Subject: inspection robot that can raise our scanner

Hello,

We survey tank farms and switchyards, and today people climb ladders with a handheld laser scanner. We want a wheeled inspection robot that drives the site roads and raises the scanner and cameras on a mast. We would take 30 a year.

The scanner must reach 5.5 m above the ground within 40 s, with 10 kg of other gear beside it. We scan from hardstanding within 1.5 degrees of level, in gusts up to 7 m/s. With the mast up, the robot may take no more floor than when it drives.

With the mast down it drives straight through 900 mm gates and under cable bridges at 2.6 m. It rides on a lift platform that is 1.5 m long and takes 240 kg, and turns round on a 5 m road. It needs 6 km/h on the flat, and wet ramps of 9 degrees. It also crosses 40 mm hose covers with one wheel at a time, with all wheels staying loaded.

It works in rain (IP44), among people. It must stop when it touches something, and by a button on board or by radio. Without power it must hold on a ramp, yet we must be able to push it away and bring the mast down by hand.

Please use our stock 10 inch wheels: tyre 420 x 110 mm, 56 mm centre hole, four M10 on a 100 mm circle. Our chargers and spares are for 48 V. The scanner has two 1/4-20 UNC threads, one 130 mm above the other and 42 mm ahead of it. The navigation lidar, 103 mm across, has one such thread and needs a free view forward.

We aim at 20,000 euros each without scanner and lidar, and at most 5,000 euros of tooling in all.

Regards,
Site survey team

**Design reasoning**

## What the brief loads onto a small footprint

The gate and the platform limit the base, so I take a track of 680 mm and a wheelbase of 660 mm. I budget 207 kg. With 10 kg of gear the weight is 217 × 9.81 = 2,129 N. From the mass budget I estimate the centre of mass 292 mm behind the front axle, 0.62 m high with the mast down and 1.19 m with it up.

- **Mast up:** 2 degrees off level, the weight holds with 2,129 × (0.292 − 1.19 sin 2°) = 530 Nm forward and 635 Nm sideways. For measured gusts of 8 m/s, plus a stronger one of 1.4 times that speed, I estimate 305 Nm.
- **Ramp:** 2,129 × sin 9° = 333 N, or 70 Nm at a 210 mm wheel radius.

## Soft over hoses, stiff under the mast

| Choice | Taken | Alternative, and why it loses |
|---|---|---|
| Steering | Steered front wheels | Skid steering drags the tyres sideways: 0.7 × 2,129 × 0.33 = 490 Nm of yaw, or about 300 Nm at the wheels, against 79 Nm for the ramp |
| Drive | One motor with differential, rear | Four hub motors need four controllers; the price aim decides |
| Standing | Dampers that lock | Outriggers take floor |
| Front beam, mast up | Locked by its dampers | Left free to rock, the half base at the centre of mass falls from 340 to 340 × 292/660 = 150 mm; that holds only 230 Nm, less than the gust |
| Mast | Five moving stages of 800 mm | Four bring the scanner to 2.29 + 3.2 = 5.49 m, just short |
| Mast drive | Telescopic screw | Ropes only pull up, need a brake, and leave the way down to gravity |

Both axles are rigid and swing 3.5 degrees each way on cross shafts. The front beam also rocks 4 degrees each way about a lengthwise shaft, so one wheel can rise 680 × sin 4° = 47 mm over the other. Four coil-over dampers stand directly over the axles. Their valves open only while the robot drives; shut, they hold both swing arms and the beam.

## Six nested tubes, five of which rise together

The tubes step from 170 to 70 mm outside diameter, all with 3 mm walls, so stock sizes nest. I don't stretch the stroke to save a stage: at 800 mm the top stage keeps only about 240 mm between its foot pads and the guide above.

Each moving tube slides in a slit acetal guide and on four acetal pads. Both are set to the tube as it comes, to 0.1 mm of play a side, so stock tube needs no machined bore. Steel keys stop twist.

A 600 W servo turns the first screw (14 mm, 3 mm lead) through a 5:1 belt. Each nut carries one foot and, except for the last, holds the next hollow screw in a thin bearing; that screw is keyed to the one inside it. All stages therefore move together, up and down. The screws are only about 18 % efficient, so they lock themselves and the motor needs no brake.

## What each axis needs and gets

| Axis | Needs | Has |
|---|---|---|
| Rear drive, 9 degree ramp | 70 Nm, plus 9 for rolling | 3.2 × 30 × 0.94 = 90 Nm rated, 160 peak |
| Steering, standing, brakes shut | 0.7 × 594 N × 0.085 m × 2 = 71 Nm | 45 Nm rated, 90 peak |
| Mast, at the first stage | about 2 kN (estimate); the gear alone counts five times, 490 N | 3.4 kN rated |
| Holding on the ramp | 70 Nm | 4 × 30 + 2 × 40 = 200 Nm |

The front stub axle decides its own steel. A kerb knock of 1.8 kN at the wheel and 600 N sideways at the ground give 1,800 × 36 + 600 × 210 = 191 Nm at its 20 mm section, or 243 MPa. Mild steel would yield, so the knuckle is 42CrMo4. The shoulder there is drawn sharp: it needs a fillet, and its fatigue worked out, before release.

## Thirty a year and 5,000 euros of tooling

One mould could use up the tooling money. No made piece therefore needs one: they are cut from sheet, plate and stock sections or bar, or printed.

| Pieces | Material | Process, and what it asks |
|---|---|---|
| Frame, axle beam, swing arms, bars | S235 | Sawn tube and laser-cut plate, welded; pin holes reamed in line afterwards |
| Pivot and roll shafts, kingpins | Hardened shaft steel | Cut from ground stock; only chamfers and one slot |
| Knuckles; hubs | 42CrMo4; C45 | Turned, then milled or broached |
| Deck, panels, rear box | 5052, mostly 2 mm | Laser-cut and bent |
| Body frame, mast tubes | 6063 | Sawn and drilled |
| Feet, collars, mast base | 6061 | Turned, drilled in a jig |
| First screw; hollow screws | C45; 6061 | Thread rolled; turned and hard anodised |
| Nuts; guides | Phosphor bronze; acetal | Turned |
| Headlight housings, belt guard | PA12 | Powder printed |

Bought whole: wheels, transaxle, front brakes, dampers, steering unit, servo, bearings, battery, controllers, sensors and lamps.

## Rain, leads and people

Controllers under the deck are sealed units, because the battery bay is open to the weather. Most leads enter the body through split seals in deck and roof. A coiled cable, 1.4 m long closed, feeds the mast top and stretches to 5.1 m.

Rubber safety edges, the emergency stop button and the radio stop act on a safety relay, which drops two contactors and closes all three spring-applied brakes. Each brake has a hand release. The mast motor has a hexagon tail under a roof plug, for winding down by hand.

At 500 mm the rear edge would end inside the tyre tracks, so it is 782 mm long and, with its bar's plugs, as wide as the tyres. It stands 387 mm behind the axle, and the tyre meets a toe 60 mm high at √(210² − 150²) = 147 mm. The shin of someone standing there touches the edge while the toe, 200 mm ahead of it, is still 387 − 200 − 147 = 40 mm from the tyre.

That holds when it backs straight. At a full lock of about 22 degrees it turns on a radius of 660/tan 22° = 1,634 mm. The inner tyre's outside then runs at 1,634 − 395 = 1,239 mm and the bar's end at √(1,239² + 387²) = 1,298 mm, which leaves 59 mm of that tyre's track bare. What lies lower than the edge, at 210 mm, also meets a rear tyre first.

## Building and servicing it

1. Weld and ream the frame and swing arms. Pin in both complete axles; peeled shims take up weld scatter.
2. Fit the dampers, bars and deck.
3. Nest the mast from the inside outward, bolt it to the frame, and slide in the battery from the side.
4. Lower the body frame over the mast and close the two steady halves round it.
5. Fit the electronics, panels, rear box, instruments and coil; wheels last.

The battery comes out sideways once the left skirt, its leads and one retaining bar are off. The guides can be closed again from outside as they wear.

## Check against the brief

| Target | Verdict |
|---|---|
| Scanner at 5.5 m | Met: 6.29 m to the middle of its head |
| Within 40 s | Met at rated speed: 800/30 = 27 s |
| 10 kg of gear | Lift force met on estimate; to be tested |
| 7 m/s gusts, 1.5 degrees | 530 Nm against 305 Nm on estimate; to be tested |
| No extra floor, mast up | Met: only the mast moves, above the 790 × 1,359 mm base |
| 900 mm gate, straight | 790 mm without side edges; to be checked with them |
| 2.6 m bridge; 1.5 m platform | Met: 2.35 m; 1.36 m |
| 240 kg | 217 kg budgeted with the gear; to be weighed with new edges, safety scanners and clutch |
| Turn on a 5 m road | Sweeps about 4.3 m; to be checked with the wider edges |
| 6 km/h | Met: 100 rpm gives 7.9 km/h |
| 9 degree wet ramp | Nose first: torque met, grip to be tested. Backing up: missed |
| 40 mm hose cover | Wheel travel met: 47 mm. Load met on estimate: the springs shift at most 60 × 11.2 × 380/680 = 376 N, of 471 N on the lightest wheel. Room under the wider edges to be checked |
| IP44 | To be tested |
| Stops on touch, by button and by radio | Touch: fitted on both bars, stopping distance at creep to be tested; missed at 6 km/h, and where a tyre or a side touches first. Button and radio: fitted, to be tested |
| Holds, pushes and lowers without power | Holding met, even with 310 N of wet grip at the rear: 310 × 0.21 + 80 = 145 against 70 Nm; hand release and winding to be tested |
| Wheels, 48 V, instrument threads, lidar view | Threads and view met: screws 130 mm and 42 mm apart, nothing ahead of the lidar. Hubs match your sizes; wheel offset and chargers' end voltage (58 V here) to be confirmed |
| 20,000 euros; 5,000 of tooling | Not costed; quotes to be asked for. One drive motor, stock tube and no moulds serve both |

Open until you answer:

- **Backing up a wet ramp.** The rear tyres then carry about 620 N and grip with some 310 N, less than the 333 N needed. I limit reversing to 7 degrees; steeper ramps are taken nose first. A question to you: is there always room to turn round before such a ramp? If not, the front wheels must be driven too, which adds cost and weight.
- **Play at the top.** I expect it to move the raised head about 8 mm each way. The give of tyres and mast in gusts must be added. How still must the scanner stand?
- **Vapour and live lines.** No unit is rated for explosive zones, and nothing keeps the raised metal mast off live conductors. Which zones and clearances apply on your sites? They may call for other units or a height lock.

## Bare tyres, late stops and a screw that can buckle

These three I don't accept. Their cures are not yet in the model that follows, and all hold up its release.

- **Touch at speed.** From 6 km/h the brakes stop it in 1.67²/(2 × 4.4) = 0.32 m; an edge gives 14 mm. So it must creep near people, but only lidar and sonars without a safety rating see to that. Safety-rated scanners, facing forward and back, must take this over.
- **Touch at the tyres.** The front safety edge is 500 mm long and ends inside the tyre tracks. There the robot relies on ultrasonic sensors and stops short. The edges must cover the full width there and both sides, and meet even a foot before a tyre does; at the front they must turn with the wheels, whose tyres alone sweep some 920 mm from lock to lock. At the rear the side edges must run on from the tyres to the bar, for backing in curves, and an edge must hang low enough to meet a leg that lies behind a tyre. Their room at the steered wheels, in the 900 mm gate, on the 5 m road and above ramps and hose covers has to be worked out.
- **Top limit switch.** It sits outside in the weather, bedded in sealant. If the motor's encoder and this switch both fail, the drive could buckle the first screw against the stop blocks. A slipping clutch must go between the belt pulley and that screw, set above the lift's need and safely below the buckling load; both have to be worked out and the setting tested.

design.py (build123d, millimetres) builds the pieces and their assembly, and ends with product, the parts list, where each made piece names the folder of its shop programs. Its other words: bodies: what moves as one, the first standing still; joins: how the copies of a body hold; joints: a tree, each at 0 in the pose drawn; stops: copies that meet at the end of a range; loops: pins that close a linkage; couples: gears, screws, belts and cables; rolls: how it runs on the floor; springs: their two ends; cables: drawn only; order: each copy with the way it comes from, and how far; show: about six seconds of the product at work; along: threaded on before the wire is fixed; carries: the load of its use; yearly: how many are made in a year; spec: the ratings, loads, sizes and flows of such a product; drives: what moves each axis; tools: tool points with their payload. Part 1 of 6:

FILE: design.py
"""Wheeled inspection robot: Ackermann chassis, equipment body, six-tube mast, scanner and lamps."""

from functools import cache
from math import cos, hypot, radians, sin, sqrt, tan

from build123d import *

# The nose points to -y, the robot's left is +x; the origin lies on the floor between the axles.

# ---------------------------------------------------------------- sizes

SIDES = (1, -1)  # left, right
X, Y, Z = Vector(1, 0, 0), Vector(0, 1, 0), Vector(0, 0, 1)

# Wheels: 10 inch rims, four M10 on a 100 circle
TYRE_R, TYRE_W, BEAD_R, RIM_R = 210, 110, 127, 142
AXLE_Y, AXLE_Z, WHEEL_X = 330, TYRE_R, 340
WHEEL_PCD, HUB_FACE, HUB_PILOT, WHEEL_DISC = 100, 28, 56, 10
TREAD_BLOCKS, SPOKE_FORK = 24, 17

# Chassis frame of 40 x 40 x 3 tube
DECK_Z, SKIN = 470, 2
TUBE, TUBE_WALL, THIN_WALL, STRAP_T = 40, 3, 2, 3
FRAME_TOP = DECK_Z - SKIN
FRAME_LOW = FRAME_TOP - TUBE
RAIL_X, RAIL_FRONT, RAIL_REAR = 190, -522, 545
BEARER_YS, CROSS_YS = (-238, 92), (-445, 520)
CHEEK_X, CHEEK_T, CHEEK_Y = 174, 6, 120
TRAY_Y, TRAY_FLOOR, TRAY_TOP, TRAY_T = 100, 200, 345, 3
SLEEVES = {8: (12, 1.5), 10: (16, 2.5)}  # outside and wall of the tubes that take a bolt's squeeze
BATTERY_BAR_Z, BATTERY_BAR_Y, PAD_FREE, PAD_FITTED = 270, 107, 6, 4
BATTERY = (2 * (CHEEK_X + CHEEK_T - PAD_FITTED), 180, 170)
BATTERY_GUIDE, BATTERY_PLAY = 25, 1.5  # angles over the pack keep it level as it is drawn out
RIVET_NUT = {4: (6, 6.8, 8.5, 5), 6: (9, 10, 13, 8)}  # hole, head, length as set, and length of thread
CLINCH_HOLE = 5.4  # M4 self-clinching nut

# Swing arms and dampers
PIVOT_Y, PIVOT_Z, SWING, ARM_X, ARM_T = 30, 150, 3.5, 150, 8
PIN_D, BUSH_D, BUSH_FLANGE, BUSH_SEAT = 16, 20, 2, 22
# Each pin is pushed through holes that are reamed in line after welding, and held by a keeper in a slot of its head.
# A shim, 4 thick as bought, is peeled to what the weldment leaves beside each bush.
PIN_HOLE, PIN_HEAD, PIN_TIP, PIN_FLAT, PIN_SLOT, SHIM_T, END_PLAY = 16.05, 10, 1.5, 5, 4.4, 2, 0.25
KEEPER_L, KEEPER_W, KEEPER_T, KEEPER_HOLES = 32, 18, 4, (15, 10)
PIVOT_TUBE_D, PIVOT_TUBE_WALL, PIVOT_TUBE_X = 30, 5.5, CHEEK_X - SHIM_T - END_PLAY - BUSH_FLANGE
EYE_LOW, EYE_RISE = 274, 20
CLEVIS_W, CLEVIS_H, CLEVIS_L, CLEVIS_WALL = 30, 33, 28, 3
EYE_HIGH = FRAME_LOW - EYE_RISE
DAMPER_L, SPRING_SEAT = EYE_HIGH - EYE_LOW, 26
VALVE_Y, VALVE_D, VALVE_L = 38, 24, 40  # the lock valve beside each damper
ARM_PAD = (-118, -27, 50)  # front, rear and half height of the face that is bolted to the rear axle
ARM_BOLTS = [(y, s * 34) for y in (-102, -43) for s in SIDES]  # on bare steel; four M10 hold 680 Nm against slipping
EYE_D, EYE_W, EYE_BALL, EYE_SLEEVE, EYE_SEAT = 22, 8, 16, 11, 16  # the dampers' eyes are ball joints

# Front axle and steering
KINGPIN_X, BEAM_X, BEAM_W, BEAM_H, BEAM_LOW = 255, 207, 40, 60, 184
BEAM_TOP, LUG_T, KNUCKLE_H, KNUCKLE_D, STEER_ARM_T = BEAM_LOW + BEAM_H, 10, 48, 64, 8
ROLL, ROLL_Z, ROLL_TUBE_Y, ROLL_LUG_T = 4, BEAM_LOW + BEAM_H / 2, 78, 10  # the beam rocks on the spine of its swing arm, so that all four wheels keep their load
ROLL_SPAN, ROLL_STOP_X = ROLL_TUBE_Y + BUSH_FLANGE + END_PLAY + SHIM_T, 70
SPINE_FRONT, SPINE_REAR, BRACE_Y, BRACE_W = -428, -8, -232, 45
KNUCKLE_FLATS = {1: KNUCKLE_H / 2, -1: KNUCKLE_H / 2 - END_PLAY - SHIM_T}
STEER_ARM = (-35, 100)  # aims at the middle of the rear axle
DROP_Y, DROP_ARM, DROP_T, DROP_BOSS_T, STEER = -325, (20, 95), 10, 12, 23
BALL_W, ROD_END_L, TIE_AF = 14, 34, 17
KEYWAY_W, KEYWAY_TO = 6, 12.8  # DIN 6885 on a 20 shaft
BALL_Z = AXLE_Z + KNUCKLE_H / 2 + STEER_ARM_T + BALL_W / 2
TIE_Y = -AXLE_Y + STEER_ARM[1]
TIE_L = KINGPIN_X + STEER_ARM[0] - DROP_ARM[0]
DROP_Z, STEER_UNIT_Z, STEER_BRACKET_T = BALL_Z + BALL_W / 2, 284, 5
BEARING_D, BEARING_W, SPACER_L = 47, 14, 26  # 6204
HUB_SEAT = 18  # outer face of the outer bearing, from the wheel's middle
HUB_BACK = HUB_SEAT - 2 * BEARING_W - SPACER_L
STUB_SEAT = WHEEL_X - KINGPIN_X + HUB_SEAT
KNUCKLE_BODY, KNUCKLE_RELIEF = (-18, 36), (6.5, STUB_SEAT - 1, STUB_SEAT + 3)
RETAINER_T, RETAINER_PCD = 3, 58
WASHER = (17, 28, 2.5)  # ISO 7092 M16: it bears on a 6204's inner ring only
BRAKE_D, BRAKE_L, BRAKE_PCD, BRAKE_PLATE_T, BRAKE_DISC = 150, 46, 132, 6, (114, 8, 16)
BRAKE_SEAT = KINGPIN_X + KNUCKLE_BODY[1] + BRAKE_PLATE_T - WHEEL_X
BARREL_D, BARREL_AF, BARREL_FLAT_L = 70, 64, 16
MOTOR_ANGLE, IDLER_AT, MOTOR_AT = 25, 72, 121  # gear train of the rear axle

# Front bar
BAR_L, BAR, BAR_Y, BAR_Z, BAR_DRAIN = (500, 782), 30, -597, 223, (38, 7)  # front and rear length; with its plugs the rear bar is as wide as the tyres
STAY, STAY_X, STAY_ANGLE, BAR_PLATE_T = 20, 100, 50, 6
EDGE_W, EDGE_DEPTH = 25, 30
TOW_EYE, TOW_R, TOW_HOLE, TOW_T = (-25, -75), 21, 22, 8

# Deck cover
DECK_X, DECK_EDGE_Z, NOSE_Y, TAIL_Y = 315, 452, -587, 600
NOSE_X, TAIL_X, NOSE_CORNER_Z, NOSE_LOW, TAIL_LOW = 252, 270, 392, 362, 410
FLAT_X, FLAT_FRONT, FLAT_REAR, FLAT_CORNER = 283, -530, 567, 25
SKIRT_X, SKIRT_LOW, SKIRT_YS, SKIRT_LOW_YS = 299, 228, (-170, 215), (10, 95)
HEADLIGHT_AT, LENS_T = (185, 408), 3
HEADLIGHT = ((-36, 17), (-45, -17), (-36, -24), (-8, -12), (41, 2), (47, 17))
LED_AT, LED_BOARD, LED_PLAY, LED_LEAD, HEADLIGHT_FLOOR = (6, 6, -12), (40, 10, 2), 0.3, 22, 2.5
SINK_BASE, SINK_FINS, FIN_PITCH, FIN_T, FIN_L = (57, 22, 3), 6, 11, 2, 25  # each LED module's heat sink
PLUG_X, PLUG_Z, PLUG_D, PLUG_HEAD, PLUG_BACK = 120, 431, 22, 32, 41
GROMMET_AT, GROMMET_D, ENTRY_H = (0, 175), 44, 12
DECK_LEADS, ROOF_LEADS, MAST_LEADS = (6, 6, 5, 6, 7, 7, 4), (4, 5, 5, 6), (4,)  # the leads through the three sealed entries
MAST_ENTRY_R, MAST_ENTRY_D = 140, 20  # in the roof behind the mast

# Equipment body
BODY_X, BODY_FRONT, BODY_REAR, SIDE_FRONT = 276, -512, 435, -380
FRONT_X, CORNER_X, PLINTH_H, PLINTH_BEVEL = 220, 270, 20, 3
ROOF_Z, ROOF_T, CAP_T, CAP_REAR = 812, 3, 8, -402
ROOF_LOW, PLINTH_Z, CAP_Z = ROOF_Z - ROOF_T, DECK_Z + PLINTH_H, ROOF_Z + CAP_T
BAR20, HOOP_YS, POST_X, TOP_RAIL_X, NOSE_TUBE_X = 20, (-372, 125, 425), 242, 262, 200
FRONT_RAIL_Y, FRONT_RAIL_L = BODY_FRONT + SKIN + BAR20 / 2, 430
ROOF_LAP, VENT, SEAL_T = (88.5, 251, 30), 92, 3
FRONT_PITCH, ROOF_PITCH, STEADY_Y, STEADY_T = 98, 195, 105, 10
STEADY_Z = ROOF_LOW - SKIN - BAR20
SONAR_X, SONAR_Z, SONAR_D, CAMERA_Z, CAMERA = 174, 546, 22, 585, (88, 28, 25)
REAR_SONAR = (200, 640)
BOX_X, BOX_FRONT, BOX_REAR, BOX_TOP, BOX_FLANGE = 150, 150, 425, 955, 17
BOX_SILL, BOX_LEDGE, GASKET_FREE, GASKET_FITTED = (12, 47), 5, 3, 2  # the foot outside and inside the rear wall, and inside the others
BOX_LOW = ROOF_Z + GASKET_FITTED + STRAP_T
SHELF_Z, SHELF_T = DECK_Z + BAR20 + 15, 3  # electronics tray
PEDESTAL, PEDESTAL_Y, LIDAR_D, LIDAR_H, LIDAR_DOWELS = (172, 112, 56), -456, 103, 92, 88.9
PEDESTAL_EAR, PEDESTAL_CORNERS, PEDESTAL_WALL, PEDESTAL_ROOF = (12, 5), (4, 11), 8, 6
BOARD, BOARD_HOLES, BOARD_AT = (150, 90, 2), (140, 80), (105, 290)
BOARD_PLUGS = {"supply": (51, 35), "computer": (-42, 35), "mast": (10, 35), "switch": (-42, -35), "vehicle": (-2, -35), "relay": (36, -35)}

# Mast: six tubes, of which five move
MAST_Y, STAGES, STROKE, MAST_WALL = -128, 5, 800, 3
MAST_FIT, COLLAR_GAP, FOOT_GAP = 0.3, 0.8, 1.2  # each side, for the scatter of stock tube: at plugs and caps, in a collar's lip, and round a foot
# Pads and guides are set to each tube as it comes, to this play a side at its tightest place; the raised head then has 8 of play each way
MAST_PLAY, GUIDE_GAP, PAD_L, KEY_PLAY = 0.1, 0.5, 8, 0.1
MAST_D = [170 - 20 * n for n in range(STAGES + 1)]
COLLAR_D, COLLAR_Z, COLLAR_H, COLLAR_CAP = (176, 156, 136, 120, 108), 1850, 20, 4
COLLAR_GROOVE = (0.5, 12, 13)  # depth, lower and upper flank
GUIDE_H, GUIDE_SLIT, WIPER_W, WIPER_H, LIMIT_ANGLE, LIMIT_T, CREEP = 40, 6, 4, 4, 65, 9, 100
GUIDE_SOCKET, GUIDE_SCREW_L = (4, 2.4), 6
FOOT_PLATE, FOOT_PLATE_T = (260, -258, 112), 12
BASE_Z, BASE_H, BASE_FLANGE = DECK_Z + FOOT_PLATE_T, 38, 8
FOOT_FLANGE, FOOT_H, DRAIN = 12, 28, (36, 62)
FOOT_PITCH = 72
FOOT_Z = [BASE_Z] + [570 + FOOT_PITCH * n for n in range(STAGES)]
HEAD_Z, HEAD_D, HEAD_FLANGE, HEAD_FLANGE_T, HEAD_PCD, PLATE_Z = COLLAR_Z + STAGES * COLLAR_H, 100, 130, 10, 114, 1990
TUBE_LOW = [BASE_Z + BASE_FLANGE] + [z + FOOT_FLANGE for z in FOOT_Z[1:]]
TUBE_TOP = [COLLAR_Z + (n + 1) * COLLAR_H - COLLAR_CAP for n in range(STAGES)] + [PLATE_Z - 10]
KEY_W, KEY_T, KEY_PITCH, OUTER_KEY_L, INNER_KEY_L, STOP_L = 10, 5, 50, 1250, STROKE + 30, 60
KEY_TIP = 45  # the mitre at a key's lower end leads it into its notch
STOP_HOLES = range(8, STOP_L, 15)
# Telescopic lead screw: each nut carries its foot and the next, hollow screw, which is keyed to the one inside it
LEAD, LEAD_D = 3, {1: 14, 2: 24, 3: 34, 4: 44, 5: 55}  # Tr x 3, ISO 2904
LEAD_REACH, LEAD_START, LEAD_GAP, HUB_WALL = STROKE + 40, 46, 0.5, 4.5
LEAD_BORE = {n: LEAD_D[n - 1] + 2 * LEAD_GAP for n in range(2, STAGES + 1)}
LEAD_BEARINGS = {2: (20, 32), 3: (30, 42), 4: (40, 52), 5: (50, 65)}  # 61804 to 61810
LEAD_BEARING_W, SNAP_T, SNAP_DEPTH, SCREW_END = 7, 1.2, 0.5, 1.5
DRIVE_KEY_L, DRIVE_KEY_T, DRIVE_KEY_HEAD, DRIVE_KEY_Z, DRIVE_KEYWAY = 20, 4, (3.5, 1.5), 27, (4.2, 2.5)
NUT_PILOT = {**{n - 1: outer for n, (_, outer) in LEAD_BEARINGS.items()}, STAGES: LEAD_D[STAGES] + 6}
NUT_PCD = {n: NUT_PILOT[n] + (10 if n < STAGES else 8) for n in LEAD_D}
NUT_FLANGE_T, NUT_L, NUT_PILOT_H, NUT_WALL, NUT_RIM = 5, 25, 5, 3, 4.5
JOURNAL_COLLAR, JOURNAL_SOCKET, CROSS_PIN_D, PULLEY_KEY_L = (28, 14), 26, 4, 16
PULLEY_TEETH, BELT_PITCH, PULLEY_W = (90, 18), 5, 21
MAST_MOTOR_Y, TAKE_UP, NUT_STRIP_T = MAST_Y + 154, 2, 5  # 600-5M belt, tensioned by sliding the motor
MOTOR_HOLE, MOTOR_L = 35 / sqrt(2), 152  # 60 frame servo: pilot 50, four M5 on a 70 circle, shaft 14 x 30
MOTOR_WASHER = (5.3, 9, 1)  # ISO 7092 M5: on it the motor's screws end flush with their nut strips, clear of the belt
PULLEY_Z = BASE_Z + BASE_H - 2 * BEARING_W - SPACER_L - PULLEY_W

# Top plate and instruments
PLATE, PLATE_R, PLATE_RIM, PLATE_POCKET, PLATE_PAD = (455, 265, 15), 28, 14, 9, 70
PLATE_EDGE, PLATE_HOLE, PLATE_SLOT, PLATE_SLOT_X = 3, (117, -42, 20), (6, 15, 105), (82, 198)
PLATE_SMALL_HOLES = ((194, -2, 9), (170, -32, 5.5))
PLATE_TOP = PLATE_Z + PLATE[2]
WIND_AT, WIND_D, WIND_H, WIND_FOOT = (103, 88), 56, 78, 44
POST_D, POST_H, POST_Y, GRIP_Y = 40, 130, -22, 20
SCANNER_LEAN, SCANNER_TURN, NECK, DRUM_RISE, DRUM_D = 18, 22, (0, -32, 229), 58, 96
LAMP_AT, LAMP_TURN, LAMP_W, LAMP_RISE, LAMP_PIVOT = (152, -68), 30, 100, 51, 78
COIL_X, COIL_Y, COIL_D, COIL_CABLE = 48, -224, 22, 7
LOW_GLAND_AT, CLAMP, CLAMP_Y = (-14, CAP_Z + 18), (32, 16, 34), -350

CLEAR = {3: 3.4, 4: 4.5, 5: 5.5, 6: 6.6, 6.35: 7, 8: 9, 10: 11}
ADD, CUT = Mode.ADD, Mode.SUBTRACT

# ---------------------------------------------------------------- features


def at(x, y, z, way=Z, across=None):
    """A place whose z axis points along way; for a screw, out of the work."""
    way = Vector(way).normalized()
    across = across or (X if abs(way.Z) > 0.99 else Z - way * way.Z)
    return Location(Plane((x, y, z), x_dir=across, z_dir=way))


def ring_of(count, radius, z=0, first=0, way=Z):
    """Places on a bolt circle."""
    turns = [radians(first + 360 * k / count) for k in range(count)]
    return [at(radius * cos(a), radius * sin(a), z, way) for a in turns]


def radial(angle, radius, z):
    """A place that looks outward from the mast's axis."""
    way = Vector(cos(radians(angle)), sin(radians(angle)), 0)
    return at(radius * way.X, MAST_Y + radius * way.Y, z, way)


def sunk(places, depth):
    """The same places, deeper in the work."""
    return [place * Pos(0, 0, -depth) for place in places]


def behind(places, grip):
    """The places of the nuts on bolts that pass through grip."""
    return [place * Pos(0, 0, -grip) * Rot(180, 0, 0) for place in places]


def within(homes, places):
    """The places in each of the homes."""
    return [home * place for home in homes for place in places]


def both_sides(half):
    """A whole outline from its half at +x."""
    return [*half, *[(-p[0], *p[1:]) for p in reversed(half)]]


def block(x0, x1, y0, y1, z0, z1, r=0, mode=ADD):
    """A rectangle with corners of radius r, extruded from z0 to z1."""
    with BuildSketch(Plane.XY.offset(z0)) as sketch:
        with Locations(((x0 + x1) / 2, (y0 + y1) / 2)):
            RectangleRounded(abs(x1 - x0), abs(y1 - y0), r) if r else Rectangle(abs(x1 - x0), abs(y1 - y0))
    extrude(sketch.sketch, z1 - z0, mode=mode)


def prism(points, height, plane=Plane.XY, r=0, grow=0, mode=ADD):
    """A polygon with corners of radius r, grown all round, and extruded."""
    turning = sum(a[0] * b[1] - b[0] * a[1] for a, b in zip(points, [*points[1:], points[0]]))
    with BuildSketch(plane) as sketch:
        Polygon(*(points if turning > 0 else points[::-1]), align=None)
        if grow:
            offset(amount=grow, kind=Kind.INTERSECTION)
        if r:
            fillet(sketch.vertices(), r)
    extrude(sketch.sketch, height, dir=plane.z_dir, mode=mode)


def link(circles, height, plane=Plane.XY, mode=ADD):
    """Two circles (x, y, r) joined by their tangents, and extruded."""
    (x0, y0, r0), (x1, y1, r1) = circles
    a, b = Vector(x0, y0), Vector(x1, y1)
    along, slope = (b - a).normalized(), (r0 - r1) / (b - a).length
    left, right = [along * slope + Z.cross(along) * s * sqrt(1 - slope**2) for s in SIDES]
    with BuildSketch(plane) as sketch:
        with BuildLine():
            ThreePointArc(a + left * r0, a - along * r0, a + right * r0)
            Line(a + right * r0, b + right * r1)
            ThreePointArc(b + right * r1, b + along * r1, b + left * r1)
            Line(b + left * r1, a + left * r0)
        make_face()
    extrude(sketch.sketch, height, dir=plane.z_dir, mode=mode)


def turned(profile, place=Location(), mode=ADD):
    """A profile (radius, z), revolved about the place's z axis."""
    with BuildSketch(Plane(place * Plane.XZ.location)) as sketch:
        Polygon(*profile, align=None)
    revolve(sketch.sketch, Axis(place.position, Plane(place).z_dir), mode=mode)


def boss(place, d, z0, z1, mode=ADD):
    """A cylinder on the place's z axis."""
    add(place * Pos(0, 0, z0) * Solid.make_cylinder(d / 2, z1 - z0), mode=mode)


def holes(places, d, depth, home=Location(), point=False):
    """Holes into the work at the places; home is where the piece stands, and a blind hole ends in the drill's point."""
    tip = 0.3 * d if point else 0
    outline = Face(Wire.make_polygon([(0, 0, 0.5), (d / 2, 0, 0.5), (d / 2, 0, -depth), (0, 0, -depth - tip)]))
    drill = Solid.revolve(outline, 360, Axis.Z)
    add([home.inverse() * place * drill for place in places], mode=CUT)


def tapped(places, m, depth, home=Location()):
    """Blind threads, with the tap drill's run-out under them."""
    pitch = {3: 0.5, 4: 0.7, 5: 0.8, 6: 1, 8: 1.25, 10: 1.5}[m]
    holes(places, m, depth, home)
    holes(places, {8: 6.8}.get(m, m - pitch), depth + 3 * pitch, home, point=True)


def countersunk(places, m, depth, home=Location()):
    """Clearance holes with the 90 degree seat of an ISO 10642 head."""
    head, hole = 1.12 * m, CLEAR[m] / 2
    outline = [(0, 0, 0.6), (head + 0.6, 0, 0.6), (hole, 0, hole - head), (hole, 0, -depth), (0, 0, -depth)]
    drill = Solid.revolve(Face(Wire.make_polygon(outline)), 360, Axis.Z)
    add([home.inverse() * place * drill for place in places], mode=CUT)


def rivet_seats(places, m, wall, home):
    """Holes through one wall of a tube, countersunk for the thin heads of rivet nuts."""
    r, head = RIVET_NUT[m][0] / 2, RIVET_NUT[m][1] / 2
    for place in places:
        turned([(0, -wall - 1), (r, -wall - 1), (r, r - head), (head, 0), (0, 0)], home.inverse() * place, CUT)


def box_tube(w, h, wall, length, plane=Plane.XY):
    """A length of rectangular tube along the plane's z, about its middle."""
    with BuildSketch(plane) as sketch:
        RectangleRounded(w, h, wall + 1)
        RectangleRounded(w - 2 * wall, h - 2 * wall, 1, mode=CUT)
    extrude(sketch.sketch, length / 2, both=True)


def folded(t, *walls):
    """Sheet of thickness t, bent at a radius of t. Each wall is its outline on the outer face. The first runs
    anticlockwise as seen from outside; each further one begins with the edge at which it is bent off an earlier one."""
    walls = [[Vector(p) for p in wall] for wall in walls]
    sides = [list(zip(wall, [*wall[1:], wall[0]])) for wall in walls]
    area = [sum((a.cross(b) for a, b in edges), Vector()).normalized() for edges in sides]
    normals, faces, bends = [area[0]], [Face(Wire.make_polygon(wall)) for wall in walls], []

    def lies_on(a, b, p, q):
        return all((v - p).length + (v - q).length < (q - p).length + 1e-6 for v in (a, b))

    def inward(k, p, q):
        return area[k].cross(q - p).normalized()

    def trim(k, a, b, way, depth, past):
        along = (b - a).normalized()
        a, b = a - along * past[0], b + along * past[1]
        faces[k] = max(faces[k].cut(Face(Wire.make_polygon([a - way, b - way, b + way * depth, a + way * depth]))).faces(), key=lambda f: f.area)

    for k, wall in enumerate(walls[1:], 1):
        a, b = wall[:2]
        parent, p, q = next((j, p, q) for j in range(k) for p, q in sides[j] if lies_on(a, b, p, q))
        out, down, normal = -inward(parent, p, q), inward(k, a, b), normals[parent]
        angle, hinge, outward = out.get_angle(down), out.cross(down).normalized(), down.dot(normal) < 0
        setback = (2 * t if outward else t) * tan(radians(angle / 2))
        normals.append(normal.rotate(Axis((0, 0, 0), hinge), angle))
        at_corner = [min((v - p).length, (v - q).length) < 1e-6 for v in (a, b)]
        trim(parent, a, b, -out, setback, [4 * t if corner else 1.5 * t for corner in at_corner])
        trim(k, a, b, down, setback, [4 * t, 4 * t])
        bends.append((parent, k, a, b, out, down, angle, hinge, setback, -2 * t if outward else t))
    seams = [(k, j, a, b) for k in range(len(walls)) for j in range(len(walls)) for a, b in sides[k] for p, q in sides[j]
             if j != k and lies_on(a, b, p, q) and lies_on(p, q, a, b) and not any({k, j} == {*bend[:2]} for bend in bends)]
    for k, j, a, b in seams:
        trim(k, a, b, inward(k, a, b), t * tan(radians(normals[k].get_angle(normals[j]) / 2)) + 0.25, [t, t])
    solids = [Solid.extrude(face, normal * -t) for face, normal in zip(faces, normals)]
    for parent, k, a, b, out, down, angle, hinge, setback, centre in bends:
        along, normal = (b - a).normalized(), normals[parent]
        spans = [[(Vector(v) - a).dot(along) for v in faces[j].vertices() if abs((Vector(v) - a).dot(way) - setback) < 1e-4] for j, way in ((parent, -out), (k, down))]
        start, end = max(map(min, spans)), min(map(max, spans))
        shared = [sum(any((v - w).length < 1e-6 for w in other[2:4]) for other in bends) > 1 for v in (a, b)]
        p, q = a - out * setback + along * (start + shared[0] * t / 2), a - out * setback + along * (end - shared[1] * t / 2)
        section = Face(Wire.make_polygon([p, q, q - normal * t, p - normal * t]))
        solids.append(Solid.revolve(section, angle, Axis(p + normal * centre, hinge)))
    add(solids)


def damper_length(swing):
    """Eye to eye, with the swing arm raised by that angle."""
    reach, rise, a = AXLE_Y - PIVOT_Y, EYE_LOW - PIVOT_Z, radians(swing)
    return hypot(reach * cos(a) - rise * sin(a) - reach, PIVOT_Z + reach * sin(a) + rise * cos(a) - EYE_HIGH)


def bore_r(n):
    """Inside radius of mast tube n."""
    return MAST_D[n] / 2 - MAST_WALL


def seat_r(n, width):
    """Where a flat face of that width beds in the bore of tube n."""
    return sqrt(bore_r(n) ** 2 - width**2 / 4)


def key_notch(n):
    """The notch in foot n: half its width, its floor and its mouth as seen from the axis, and the radius of its corners."""
    return (KEY_W + KEY_PLAY) / 2, seat_r(n - 1, KEY_W) - KEY_T - 1.3, bore_r(n - 1), 2


def staged(name, n):
    """The name of the lead screw or nut that lifts stage n."""
    return f"{name} {n}" if n > 1 else name


def key_holes(length):
    """Heights of a key's screws above its lower end."""
    return range(40, length, KEY_PITCH) if length == OUTER_KEY_L else range(15, length, 4 * KEY_PITCH)


BUMP, DROOP = DAMPER_L - damper_length(SWING), damper_length(-SWING) - DAMPER_L

# ---------------------------------------------------------------- where each copy stands

P = {}
ORIGIN = [Location()]
ENDS = (-1, 1)  # front, rear
CORNERS = [(s, e) for e in ENDS for s in SIDES]
FRAME_Z = FRAME_TOP - TUBE / 2

# Chassis frame
P["Frame rail"] = [Pos(s * RAIL_X, (RAIL_FRONT + RAIL_REAR) / 2, FRAME_Z) for s in SIDES]
P["Mast bearer"] = [Pos(0, y, FRAME_Z) for y in BEARER_YS]
P["Cross member"] = [Pos(0, y, FRAME_Z) for y in CROSS_YS]
P["Cheek plate"] = [at(x, 0, PIVOT_Z, X, Y) for x in (CHEEK_X, -CHEEK_X - CHEEK_T)]
P["Battery tray"] = P["Battery"] = [Pos(0, 0, TRAY_FLOOR)]
P["Battery guide"] = [at(0, e * TRAY_Y, TRAY_FLOOR + BATTERY[2] + BATTERY_PLAY + TRAY_T, Z, e * X) for e in ENDS]
P["Clevis"] = [at(s * RAIL_X, e * AXLE_Y, FRAME_LOW, -Z) for s, e in CORNERS] + [Pos(s * RAIL_X, -AXLE_Y, EYE_LOW - EYE_RISE) for s in SIDES]
P["Battery bar"] = P["Battery pad"] = [at(s * (CHEEK_X + CHEEK_T), 0, BATTERY_BAR_Z, s * X, Y) for s in SIDES]
P["Battery bar screw"] = within(P["Battery bar"], [Pos(s * BATTERY_BAR_Y, 0, STRAP_T) for s in SIDES])

# Swing arms and dampers
P["Pivot tube"] = [at(0, e * PIVOT_Y, PIVOT_Z, X) for e in ENDS]
P["Pivot shaft"] = [at(CHEEK_X + CHEEK_T, e * PIVOT_Y, PIVOT_Z, X) for e in ENDS]
P["Pivot bush"] = [at(s * PIVOT_TUBE_X, e * PIVOT_Y, PIVOT_Z, s * X) for s, e in CORNERS]
P["Spine"] = [Pos(0, (SPINE_FRONT + SPINE_REAR) / 2, PIVOT_Z)]
P["Front arm"] = [at(0, -PIVOT_Y, PIVOT_Z, s * Z, s * X) for s in SIDES]
P["Rear arm"] = [at(s * ARM_X - ARM_T / 2, PIVOT_Y, PIVOT_Z, X, Y) for s in SIDES]
P["Axle bolt"] = [at(s * (ARM_X + 1.5 * ARM_T), AXLE_Y + y, AXLE_Z + z, s * X) for s in SIDES for y, z in ARM_BOLTS]
P["Axle nut"] = behind(P["Axle bolt"], 2 * ARM_T)
P["Damper body"] = P["Damper rod"] = [at(s * RAIL_X, e * AXLE_Y, EYE_LOW, Z, -e * X) for s, e in CORNERS]
P["Damper spring"] = sunk(P["Damper rod"], -SPRING_SEAT)
P["Damper bolt"] = [at(s * (RAIL_X - CLEVIS_W / 2), e * AXLE_Y, z, -s * X) for z in (EYE_HIGH, EYE_LOW) for s, e in CORNERS]
P["Damper nut"] = behind(P["Damper bolt"], CLEVIS_W)
P["Damper ball"] = sunk(P["Damper bolt"], CLEVIS_W / 2)

# Front axle
P["Axle beam"] = [Pos(0, -AXLE_Y, ROLL_Z)]
P["Roll tube"] = P["Roll stop"] = [at(0, -AXLE_Y, ROLL_Z, -Y, X)]
P["Roll bush"] = [at(0, e * ROLL_TUBE_Y - AXLE_Y, ROLL_Z, e * Y) for e in ENDS]
P["Roll lug"] = [at(0, e * ROLL_SPAN - AXLE_Y, ROLL_Z, e * Y, -e * X) for e in ENDS]
P["Roll shaft"] = [at(0, ROLL_SPAN + ROLL_LUG_T - AXLE_Y, ROLL_Z, Y, -Z)]
P["Fork lug"] = [at(s * KINGPIN_X, -AXLE_Y, z, Z, s * X) for s in SIDES for z in (BEAM_LOW - LUG_T, BEAM_TOP)]
P["Knuckle"] = [at(s * KINGPIN_X, -AXLE_Y, AXLE_Z, s * X) for s in SIDES]
P["Steering arm"] = [at(s * KINGPIN_X, -AXLE_Y, BALL_Z - BALL_W / 2 - STEER_ARM_T / 2, s * Z, s * X) for s in SIDES]
ARM_SCREWS = [(27, -11), (27, 11)]
P["Steering arm screw"] = [at(s * (KINGPIN_X + x), -AXLE_Y + y, BALL_Z - BALL_W / 2) for s in SIDES for x, y in ARM_SCREWS]
P["Kingpin bush"] = [at(s * KINGPIN_X, -AXLE_Y, z, way) for s in SIDES for z, way in ((AXLE_Z - KNUCKLE_FLATS[-1], -Z), (BEAM_TOP - BUSH_FLANGE, Z))]
P["Kingpin"] = [at(s * KINGPIN_X, -AXLE_Y, BEAM_TOP + LUG_T, Z, -s * X) for s in SIDES]
P["Pin keeper"] = P["Pivot shaft"] + P["Roll shaft"] + P["Kingpin"]
KEEPER_SCREWS = [Pos(KEEPER_HOLES[0], s * KEEPER_HOLES[1], KEEPER_T) for s in SIDES]
P["Keeper screw"] = within(P["Pin keeper"], KEEPER_SCREWS)
P["Pin shim"] = ([at(s * CHEEK_X, e * PIVOT_Y, PIVOT_Z, -s * X) for s, e in CORNERS] + [at(0, e * ROLL_SPAN - AXLE_Y, ROLL_Z, -e * Y) for e in ENDS]
                 + [Pos(s * KINGPIN_X, -AXLE_Y, BEAM_LOW) for s in SIDES])
P["Skid plate"] = [Pos(0, -AXLE_Y, BEAM_LOW)]
P["Skid screw"] = [at(x, -AXLE_Y, BEAM_LOW - STRAP_T, -Z) for x in (-145, -95, 95, 145)]
P["Steering bracket"] = P["Steering unit"] = P["Steering shaft"] = [Pos(0, DROP_Y, STEER_UNIT_Z)]
P["Steering unit screw"] = [at(s * 42, DROP_Y + y, STEER_UNIT_Z - STEER_BRACKET_T, -Z) for s in SIDES for y in (0, 30)]
P["Bracket bolt"] = [at(s * 40, -AXLE_Y - BEAM_W / 2 - STEER_BRACKET_T, ROLL_Z, -Y) for s in SIDES]
P["Bracket nut"] = behind(P["Bracket bolt"], BEAM_W + STEER_BRACKET_T)
P["Drop arm"] = [at(0, DROP_Y, DROP_Z, Z, Y)]
P["Drop arm key"], P["Drop arm boss"] = P["Drop arm"], sunk(P["Drop arm"], -DROP_T)
P["Drop arm washer"] = [at(0, DROP_Y, DROP_Z, -Z)]
P["Drop arm screw"] = sunk(P["Drop arm washer"], -2)
P["Tie rod"] = [at(s * (DROP_ARM[0] + TIE_L / 2), TIE_Y, BALL_Z, s * X) for s in SIDES]
P["Rod end"] = P["Rod end ball"] = [at(s * (DROP_ARM[0] + k * TIE_L), TIE_Y, BALL_Z, Z, s * (1 - 2 * k) * X) for s in SIDES for k in (0, 1)]
P["Rod end nut"] = within(P["Rod end"], [at(ROD_END_L, 0, 0, -X)])
P["Inner ball screw"] = [at(s * DROP_ARM[0], TIE_Y, DROP_Z - BALL_W, -Z) for s in SIDES]
P["Inner ball nut"] = behind(P["Inner ball screw"], BALL_W + DROP_T)
P["Outer ball screw"] = [at(s * (DROP_ARM[0] + TIE_L), TIE_Y, DROP_Z) for s in SIDES]
P["Outer ball nut"] = behind(P["Outer ball screw"], BALL_W + STEER_ARM_T)

# Wheels and hubs
WHEELS = [at(s * WHEEL_X, e * AXLE_Y, AXLE_Z, s * X) * Rot(0, 0, turn) for (s, e), turn in zip(CORNERS, (0, 0, 20, -20))]
WHEEL_BOLTS = ring_of(4, WHEEL_PCD / 2, HUB_FACE + WHEEL_DISC, 45)
RETAINER_SCREWS = ring_of(3, RETAINER_PCD / 2, RETAINER_T, 30)
P["Tyre"] = P["Rim"] = P["Hub cap"] = WHEELS
P["Wheel bolt"] = within(WHEELS, WHEEL_BOLTS)
P["Front hub"], P["Rear hub"] = WHEELS[:2], WHEELS[2:]
P["Half shaft"] = P["Hub key"] = P["Axle bearing"] = P["Axle seal"] = WHEELS[2:]
P["Hub washer"] = sunk(WHEELS, -HUB_SEAT)
P["Hub nut"] = sunk(P["Hub washer"], -WASHER[2])
P["Brake plate"] = P["Front brake"] = P["Brake disc"] = sunk(WHEELS[:2], -BRAKE_SEAT)
BRAKE_PLATE_SCREWS, BRAKE_SCREWS = [Pos(s * 10, e * 23, 0) for s, e in CORNERS], ring_of(4, BRAKE_PCD / 2, -BRAKE_PLATE_T, 45, -Z)
P["Brake plate screw"], P["Brake screw"] = within(P["Brake plate"], BRAKE_PLATE_SCREWS), within(P["Brake plate"], BRAKE_SCREWS)
BASE = Pos(0, MAST_Y, BASE_Z)
P["Bearing inner ring"] = P["Bearing outer ring"] = (within(WHEELS[:2], [Pos(0, 0, HUB_SEAT - BEARING_W), Pos(0, 0, HUB_BACK)])
                                                     + [BASE * Pos(0, 0, BASE_H - k * BEARING_W) for k in (2, 1)])
P["Inner spacer"] = sunk(WHEELS[:2], -HUB_BACK - BEARING_W) + [Pos(0, MAST_Y, PULLEY_Z + PULLEY_W)]
P["Outer spacer"] = P["Inner spacer"][:2]
P["Bearing retainer"] = within(WHEELS[:2], [at(0, 0, HUB_BACK, -Z)]) + [BASE * Pos(0, 0, BASE_H)]
P["Retainer screw"] = within(P["Bearing retainer"], RETAINER_SCREWS)

# Rear axle
GEAR_LINE = Vector(0, cos(radians(MOTOR_ANGLE)), sin(radians(MOTOR_ANGLE)))
REAR_AXLE = Vector(0, AXLE_Y, AXLE_Z)
P["Axle case"] = [Pos(REAR_AXLE)]
P["Differential"] = [at(*REAR_AXLE, X)]
P["Idler gear"] = [at(*(REAR_AXLE + GEAR_LINE * IDLER_AT), X)]
P["Drive stator"] = P["Drive rotor"] = P["Drive brake"] = P["Drive encoder"] = [at(*(REAR_AXLE + GEAR_LINE * MOTOR_AT), X)]

# Front and rear bar, each on its cross member
STAY_RISE = FRAME_LOW - BAR_PLATE_T - BAR_Z - BAR / 2
STAY_WAY = Vector(0, cos(radians(STAY_ANGLE)), sin(radians(STAY_ANGLE)))
BARS = [Location(), at(0, sum(CROSS_YS), 0, Z, -X)]
P["Front bar"], P["Rear bar"] = [[home * Pos(0, BAR_Y, BAR_Z)] for home in BARS]
P["Bar stay"] = within(BARS, [at(*(Vector(s * STAY_X, BAR_Y, BAR_Z + BAR / 2) + STAY_WAY * (STAY_RISE / 2 / STAY_WAY.Z)), STAY_WAY) for s in SIDES])
P["Bar plate"] = P["Tow eye"] = within(BARS, [Pos(0, CROSS_YS[0], FRAME_LOW - BAR_PLATE_T)])
P["Bar screw"] = within(P["Bar plate"], [at(x, 0, 0, -Z) for x in (-138, -60, 60, 138)])
P["Bar plug"] = [home * at(s * length / 2, BAR_Y, BAR_Z, s * X) for home, length in zip(BARS, BAR_L) for s in SIDES]
P["Safety edge"], P["Rear safety edge"] = [[home * at(0, BAR_Y - BAR / 2, BAR_Z, -Y, X)] for home in BARS]

# Deck cover
NOSE_CUT, TAIL_CUT = DECK_X - NOSE_X, DECK_X - TAIL_X
P["Deck cover"] = P["Nose cover"] = P["Tail cover"] = P["Left skirt"] = P["Right skirt"] = ORIGIN
EDGE_SLOPE = Vector(DECK_X - FLAT_X, DECK_Z - DECK_EDGE_Z).normalized()
GUSSETS = [at(s * DECK_X, (NOSE_Y + NOSE_CUT if e < 0 else TAIL_Y - TAIL_CUT) - e * SKIN / sqrt(2), DECK_EDGE_Z - SKIN / EDGE_SLOPE.X, -e * X, -e * Y) for s, e in CORNERS]
P["Wheel arch gusset"], P["Opposite gusset"] = GUSSETS[::3], GUSSETS[1:3]
P["Deck screw"] = [at(s * RAIL_X, e * 280, DECK_Z) for s, e in CORNERS]
P["Skirt screw"] = [at(s * RAIL_X, y, FRAME_LOW - SKIN, -Z) for s in SIDES for y in (-90, 80)]
HEADLIGHTS = [at(s * HEADLIGHT_AT[0], NOSE_Y, HEADLIGHT_AT[1], -Y, X) for s in SIDES]
P["Left headlight"], P["Right headlight"] = HEADLIGHTS[:1], HEADLIGHTS[1:]
P["Headlight lens"] = [place * Pos(0, 0, -0.5) * Rot(0, turn, 0) for place, turn in zip(HEADLIGHTS, (0, 180))]
P["Headlight LED"] = [place * Pos(-s * LED_AT[0], *LED_AT[1:]) for place, s in zip(HEADLIGHTS, SIDES)]
P["Nose plug"] = ([at(s * PLUG_X, NOSE_Y, PLUG_Z, -Y) for s in SIDES]
                  + [at(s * (NOSE_X + PLUG_BACK), NOSE_Y + PLUG_BACK, PLUG_Z, (s, -1, 0)) for s in SIDES])
P["Tail lamp"] = [at(s * (TAIL_X + TAIL_CUT / 2), TAIL_Y - TAIL_CUT / 2, 428, (s, 1, 0)) for s in SIDES]
P["Deck cable entry"], P["Grommet"] = [Pos(*GROMMET_AT, DECK_Z)], [Pos(*GROMMET_AT, SHELF_Z + SHELF_T)]
DECK_WAYS, ROOF_WAYS = [*ring_of(6, 12), Location()], ring_of(4, 9, 0, 45)

# Mast
MOVING = range(1, STAGES + 1)
for n in range(STAGES + 1):
    P[f"Mast tube {n}"] = [Pos(0, MAST_Y, TUBE_LOW[n])]
for n in range(STAGES):
    P[f"Foot {n + 1}"] = [Pos(0, MAST_Y, FOOT_Z[n + 1])]
    P[f"Collar {n}"] = [Pos(0, MAST_Y, COLLAR_Z + n * COLLAR_H)]
    P[f"Guide {n}"] = [Pos(0, MAST_Y, TUBE_TOP[n] - GUIDE_H) * Rot(0, 0, 90 * n)]
    P[f"Wiper {n}"] = [Pos(0, MAST_Y, TUBE_TOP[n] - WIPER_H)]
KEY_L = [OUTER_KEY_L] + [INNER_KEY_L] * (STAGES - 1)
STOP_Z = [FOOT_Z[n + 1] + FOOT_FLANGE + STROKE for n in range(STAGES)]
KEY_SCREWS = [[radial(270, MAST_D[n] / 2 - 0.2, FOOT_Z[n + 1] + z) for z in key_holes(KEY_L[n])] for n in range(STAGES)]
STOP_SCREWS = [[radial(90, MAST_D[n] / 2 - 0.2, STOP_Z[n] + z) for z in STOP_HOLES] for n in range(STAGES)]
# Round each collar, three screws that hold it alternate with three that set its guide
COLLAR_RINGS = [[radial(35 + 30 * n + 60 * k, 0, TUBE_TOP[n] - 9) for k in range(6)] for n in range(STAGES)]
COLLAR_SCREWS = [sunk(ring[::2], 0.2 - COLLAR_D[n] / 2) for n, ring in enumerate(COLLAR_RINGS)]
GUIDE_SCREWS = [sunk(ring[1::2], GUIDE_GAP - bore_r(n) - GUIDE_SCREW_L) for n, ring in enumerate(COLLAR_RINGS)]
FOOT_SCREWS = {n: [radial(45 + 90 * k, MAST_D[n] / 2 - 0.3, TUBE_LOW[n] + 8) for k in range(4)] for n in MOVING}
PADS = {n: [radial(45 + 90 * k, seat_r(n - 1, 8) - MAST_PLAY, FOOT_Z[n] + FOOT_FLANGE / 2) for k in range(4)] for n in MOVING}
KEYS = [radial(270, seat_r(n, KEY_W), FOOT_Z[n + 1]) for n in range(STAGES)]
P["Outer key"], P["Inner key"] = KEYS[:1], KEYS[1:]
P["Stop block"] = [radial(90, seat_r(n, KEY_W), STOP_Z[n]) for n in range(STAGES)]
P["Key screw"], P["Stop screw"], P["Guide screw"] = sum(KEY_SCREWS, []), sum(STOP_SCREWS, []), sum(GUIDE_SCREWS, [])
P["Collar screw"], P["Wide collar screw"], P["Top collar screw"] = sum(COLLAR_SCREWS[:3], []), COLLAR_SCREWS[3], COLLAR_SCREWS[4]
P["Foot screw"], P["Top foot screw"], P["Guide pad"] = sum(list(FOOT_SCREWS.values())[:-1], []), FOOT_SCREWS[STAGES], sum(PADS.values(), [])
P["Mast base"], P["Foot plate"], P["Belt guard"] = [BASE], [Pos(0, MAST_Y, DECK_Z)], [Pos(0, MAST_Y, DECK_Z)]
P["Base tube screw"] = [radial(60 * k + 30, MAST_D[0] / 2, TUBE_LOW[0] + 15) for k in range(6)]
P["Base screw"] = within([Pos(0, MAST_Y, DECK_Z)], ring_of(6, 52, 0, 0, -Z))
P["Mast bolt"] = [at(x, y, BASE_Z) for y in BEARER_YS for x in (-108, -60, 60, 108)]
P["Mast nut"] = behind(P["Mast bolt"], BASE_Z - FRAME_LOW)
P["Lead screw"] = P["Screw journal"] = [BASE * Pos(0, 0, BASE_H)]
CROSS_PIN = at(0, JOURNAL_COLLAR[0] / 2, JOURNAL_COLLAR[1] / 2, Y)
P["Cross pin"] = within(P["Screw journal"], sunk([CROSS_PIN], JOURNAL_COLLAR[0]))
for n in MOVING:
    P[staged("Lead nut", n)] = P[f"Foot {n}"]
for n in MOVING[1:]:
    P[f"Lead screw {n}"] = P[f"Foot {n - 1}"]
    P[f"Screw bearing {n} inner ring"] = P[f"Screw bearing {n} outer ring"] = P[f"Snap ring {n}"] = sunk(P[f"Foot {n - 1}"], -NUT_PILOT_H)
P["Drive key"] = [radial(angle, LEAD_BORE[n] / 2 + HUB_WALL, FOOT_Z[n - 1] + DRIVE_KEY_Z) for n in MOVING[1:] for angle in (0, 180)]
NUT_SCREWS = {n: within(P[f"Foot {n}"], ring_of(4, NUT_PCD[n] / 2, -NUT_FLANGE_T, 25, -Z)) for n in MOVING}
P["Lead nut screw"] = sum(NUT_SCREWS.values(), [])
P["Screw pulley"] = P["Belt"] = [Pos(0, MAST_Y, PULLEY_Z)]
P["Pulley key"] = [Pos(0, MAST_Y, PULLEY_Z + PULLEY_W / 2)]
P["Pulley washer"] = [at(0, MAST_Y, PULLEY_Z, -Z)]
P["Pulley nut"] = sunk(P["Pulley washer"], -WASHER[2])
P["Mast motor"] = P["Mast motor rotor"] = [Pos(0, MAST_MOTOR_Y, BASE_Z)]
P["Motor pulley"] = [Pos(0, MAST_MOTOR_Y, PULLEY_Z)]
P["Motor pulley screw"] = [at(0, MAST_MOTOR_Y, PULLEY_Z - 2, -Z)]
MOTOR_SCREWS = [Pos(s * MOTOR_HOLE, e * MOTOR_HOLE, 7) for s, e in CORNERS]
P["Mast motor washer"] = within(P["Mast motor"], MOTOR_SCREWS)
P["Mast motor screw"] = sunk(P["Mast motor washer"], -MOTOR_WASHER[2])
P["Nut strip"] = [Pos(s * MOTOR_HOLE, MAST_MOTOR_Y, DECK_Z - NUT_STRIP_T) for s in SIDES]
P["Guard screw"] = [at(s * 88, y, DECK_Z - 3, -Z) for s in SIDES for y in (MAST_Y - 40, MAST_Y + 110)]
P["Limit switch"] = [radial(LIMIT_ANGLE, MAST_D[0] / 2, FOOT_Z[1] + FOOT_FLANGE / 2 + lift) for lift in (0, CREEP, STROKE)]
LIMIT_SCREWS = [Pos(s * 14, 0, LIMIT_T) for s in SIDES]
P["Limit switch screw"] = within(P["Limit switch"], LIMIT_SCREWS)
P["Mast head"] = [Pos(0, MAST_Y, HEAD_Z)]
P["Head screw"] = [radial(30 + 60 * k, HEAD_D / 2 - 0.3, HEAD_Z + 22) for k in range(6)]

# Body frame and panels
FACET_WAYS = [Vector(s, -1, 0).normalized() for s in SIDES]
FACET_CUT = CORNER_X - FRONT_X - SKIN
FRONT_SCREW_Z = (PLINTH_Z + BAR20 / 2 + 2, ROOF_LOW - BAR20 / 2)
P["Floor tube"] = [Pos(0, y, DECK_Z + BAR20 / 2) for y in HOOP_YS]
P["Body post"] = [at(s * POST_X, y, (DECK_Z + ROOF_LOW) / 2, Z, X if y < 0 else -X) for y in (HOOP_YS[0], HOOP_YS[2]) for s in SIDES]
P["Middle post"] = [Pos(s * POST_X, HOOP_YS[1], (DECK_Z + ROOF_LOW) / 2) for s in SIDES]
P["Roof tube"] = [Pos(0, y, ROOF_LOW - BAR20 / 2) for y in HOOP_YS]
P["Top rail"] = [Pos(s * TOP_RAIL_X, (HOOP_YS[0] + HOOP_YS[2]) / 2, STEADY_Z + BAR20 / 2) for s in SIDES]
P["Steady tube"] = [Pos(0, MAST_Y + e * STEADY_Y, STEADY_Z - BAR20 / 2) for e in ENDS]
P["Nose tube"] = [Pos(s * NOSE_TUBE_X, (FRONT_RAIL_Y + HOOP_YS[0]) / 2, ROOF_LOW - BAR20 / 2) for s in SIDES]
P["Upper front rail"] = [Pos(0, FRONT_RAIL_Y, ROOF_LOW - BAR20 / 2)]
P["Lower front rail"] = [Pos(0, FRONT_RAIL_Y, PLINTH_Z + BAR20 / 2)]

P["Body bolt"] = [at(s * RAIL_X, y, DECK_Z + BAR20) for y in HOOP_YS for s in SIDES]
P["Body nut"] = behind(P["Body bolt"], DECK_Z + BAR20 - FRAME_LOW)
P["Floor sleeve"], P["Mast sleeve"] = P["Body bolt"], sunk(P["Mast bolt"], BASE_Z - FRAME_TOP)
P["Frame sleeve"] = sunk(P["Body bolt"], BAR20 + SKIN) + sunk(P["Bracket bolt"], STEER_BRACKET_T)
P["Plinth"] = [Pos(0, 0, DECK_Z)]
P["Plinth screw"] = [at(s * RAIL_X, FRONT_RAIL_Y, PLINTH_Z + BAR20) for s in SIDES]
P["Mast steady"] = [at(0, MAST_Y, STEADY_Z, Z, e * X) for e in ENDS]
STEADY_SCREWS = [Pos(x, STEADY_Y, STEADY_T) for x in (-100, -45, 45, 100)]
P["Steady washer"] = within(P["Mast steady"], STEADY_SCREWS)
P["Steady screw"] = sunk(P["Steady washer"], -1.6)
P["Mast seal"] = [Pos(0, MAST_Y, ROOF_Z + 0.5)]
P["Front panel"] = P["Left corner panel"] = P["Right corner panel"] = P["Left side panel"] = P["Right side panel"] = ORIGIN
POST_SCREW_Z, CLEAT_Z = (520, 635, 737), 686
P["Corner screw"] = [at(s * POST_X, HOOP_YS[0] - BAR20 / 2 - SKIN, z, -Y) for s in SIDES for z in POST_SCREW_Z[1:]]
P["Corner cleat"] = [Pos(s * POST_X, HOOP_YS[0] - BAR20 / 2, CLEAT_Z) * Rot(0, turn, 0) for s, turn in zip(SIDES, (0, 180))]
P["Cleat screw"] = [at(s * CORNER_X, HOOP_YS[0] - BAR20 / 2 - 10, CLEAT_Z + e * 44, s * X) for s in SIDES for e in ENDS]
P["Front screw"] = [at(k * FRONT_PITCH, BODY_FRONT, z, -Y) for z in FRONT_SCREW_Z for k in range(-2, 3)]
P["Facet screw"] = [at(s * (FRONT_X + 42), BODY_FRONT + 42, FRONT_SCREW_Z[0] + 99 * k, way) for s, way in zip(SIDES, FACET_WAYS) for k in range(4)]
P["Side screw"] = [at(s * 264, e * 240, FRAME_TOP, -Z) for s, e in CORNERS]
P["Rear panel"] = [at(0, BODY_REAR, DECK_Z, Y, -X)]
P["Rear screw"] = [at(s * POST_X, BODY_REAR + SKIN, z, Y) for s in SIDES for z in POST_SCREW_Z]
P["Charge socket"] = [at(150, BODY_REAR + SKIN, 620, Y)]
P["Filter vent"] = [at(s * 112, BODY_REAR + SKIN, z, Y) for s, z in zip(SIDES, (725, 570))]
P["Roof lap"] = [at(0, MAST_Y, ROOF_LOW - SKIN, Z, s * X) for s in SIDES]
P["Front roof"] = P["Rear roof"] = [Pos(0, MAST_Y, ROOF_LOW)]
P["Roof screw"] = ([at(s * TOP_RAIL_X, -360 + k * ROOF_PITCH, ROOF_Z) for k in range(5) for s in SIDES]
                   + [at(s * 195, HOOP_YS[2], ROOF_Z) for s in SIDES])
P["Front cap"] = [Pos(0, PEDESTAL_Y, ROOF_Z)]
P["Roof plug"] = [at(0, MAST_MOTOR_Y, ROOF_Z)]  # over the mast motor's tail
P["Cap screw"] = [at(s * 60, FRONT_RAIL_Y, CAP_Z) for s in SIDES]
P["Sonar"] = P["Sonar transducer"] = ([at(s * SONAR_X, BODY_FRONT, SONAR_Z, -Y) for s in SIDES]
                                      + [at(s * (FRONT_X + 22), BODY_FRONT + 22, SONAR_Z + 18, way) for s, way in zip(SIDES, FACET_WAYS)]
                                      + [at(s * REAR_SONAR[0], BODY_REAR + SKIN, REAR_SONAR[1], Y) for s in SIDES])
P["Depth camera"] = [at(0, BODY_FRONT - 3 + CAMERA[2], CAMERA_Z, -Y, X)]
P["Camera bracket"] = [Pos(0, BODY_FRONT - 3 + CAMERA[2], PLINTH_Z + BAR20)]
P["Camera screw"] = within(P["Depth camera"], [at(s * 22.5, 0, -SKIN, -Z) for s in SIDES])
P["Camera bracket screw"] = [at(s * 58, FRONT_RAIL_Y, PLINTH_Z + BAR20 + SKIN) for s in SIDES]
P["Rocker switch"] = [at(-CORNER_X, -412, z, -X) for z in (533, 563)]

# Rear box
P["Rear box"] = ORIGIN
P["Box foot"] = P["Box gasket"] = [Pos(0, 0, BOX_LOW - STRAP_T)]
P["Box lid"] = [Pos(0, (BOX_FRONT + BOX_REAR) / 2, BOX_TOP)]
P["Lid screw"] = [at(s * (BOX_X - 18), y, BOX_TOP + SKIN) for s in SIDES for y in (BOX_FRONT + 18, BOX_REAR - 18)]
P["Box screw"] = ([at(s * (BOX_X + 10), y, BOX_LOW) for s in SIDES for y in (BOX_FRONT + 60, BOX_REAR - 50)]
                  + [at(x, BOX_FRONT - 10, BOX_LOW) for x in (-120, 0, 120)] + [at(s * 90, BOX_REAR - BOX_SILL[1] + 9, BOX_LOW) for s in SIDES])
P["Stop plate"] = [at(0, BOX_REAR, 880, Y, -X)]
P["Stop plate screw"] = within(P["Stop plate"], [Pos(s * 90, e * 45, STRAP_T) for s, e in CORNERS])
P["Stop button"] = [at(-130, BOX_REAR + STRAP_T, 914, Y)]
P["Reset button"] = [at(-50, BOX_REAR + STRAP_T, 914, Y)]
P["Antenna"] = [at(BOX_X, y, 928, X) for y in (245, 330)]
P["Key switch"] = [at(30, BOX_REAR + STRAP_T, 914, Y)]
BUTTONS = P["Stop button"] + P["Reset button"] + P["Key switch"]
P["Panel nut"] = behind(P["Sonar"] + P["Charge socket"], SKIN) + behind(BUTTONS, STRAP_T + SKIN) + behind(P["Antenna"], SKIN)
ROOF_PORT = at(90, 250, ROOF_Z)
P["Roof cable entry"] = [ROOF_PORT]
P["Mast cable entry"] = [Pos(radial(LIMIT_ANGLE, MAST_ENTRY_R, ROOF_Z).position)]

# Navigation lidar
P["Lidar pedestal"] = [Pos(0, PEDESTAL_Y, CAP_Z)]
P["Pedestal screw"] = within(P["Lidar pedestal"], [Pos(s * (PEDESTAL[0] + PEDESTAL_EAR[0]) / 2, y, PEDESTAL_EAR[1]) for s in SIDES for y in (-42, 0, 42)])
P["Lidar base"] = P["Lidar window"] = P["Lidar cap"] = P["Lidar rotor"] = [Pos(0, PEDESTAL_Y, CAP_Z + PEDESTAL[2])]
P["Lidar screw"] = [at(0, PEDESTAL_Y, CAP_Z + PEDESTAL[2] - PEDESTAL_ROOF, -Z)]
DOWELS = [Pos(s * LIDAR_DOWELS / 2, 0, 0) for s in SIDES]
P["Lidar dowel"] = sunk(within(P["Lidar base"], DOWELS), PEDESTAL_ROOF)
CAP_PORT = at(-10, PEDESTAL_Y + 5, CAP_Z)
P["Cable gland"] = [at(LOW_GLAND_AT[0], PEDESTAL_Y + PEDESTAL[1] / 2, LOW_GLAND_AT[1], Y), at(COIL_X, COIL_Y, PLATE_Z, -Z)]
P["Cable clamp"] = [Pos(LOW_GLAND_AT[0], CLAMP_Y, ROOF_Z)]
CLAMP_SCREWS = [Pos(s * 10, 0, CLAMP[2]) for s in SIDES]
P["Clamp screw"] = within(P["Cable clamp"], CLAMP_SCREWS)

# Electronics: each unit's case (length, width, height, sockets) and place; it is screwed down by an ear at each end
SHELF_TOP = SHELF_Z + SHELF_T
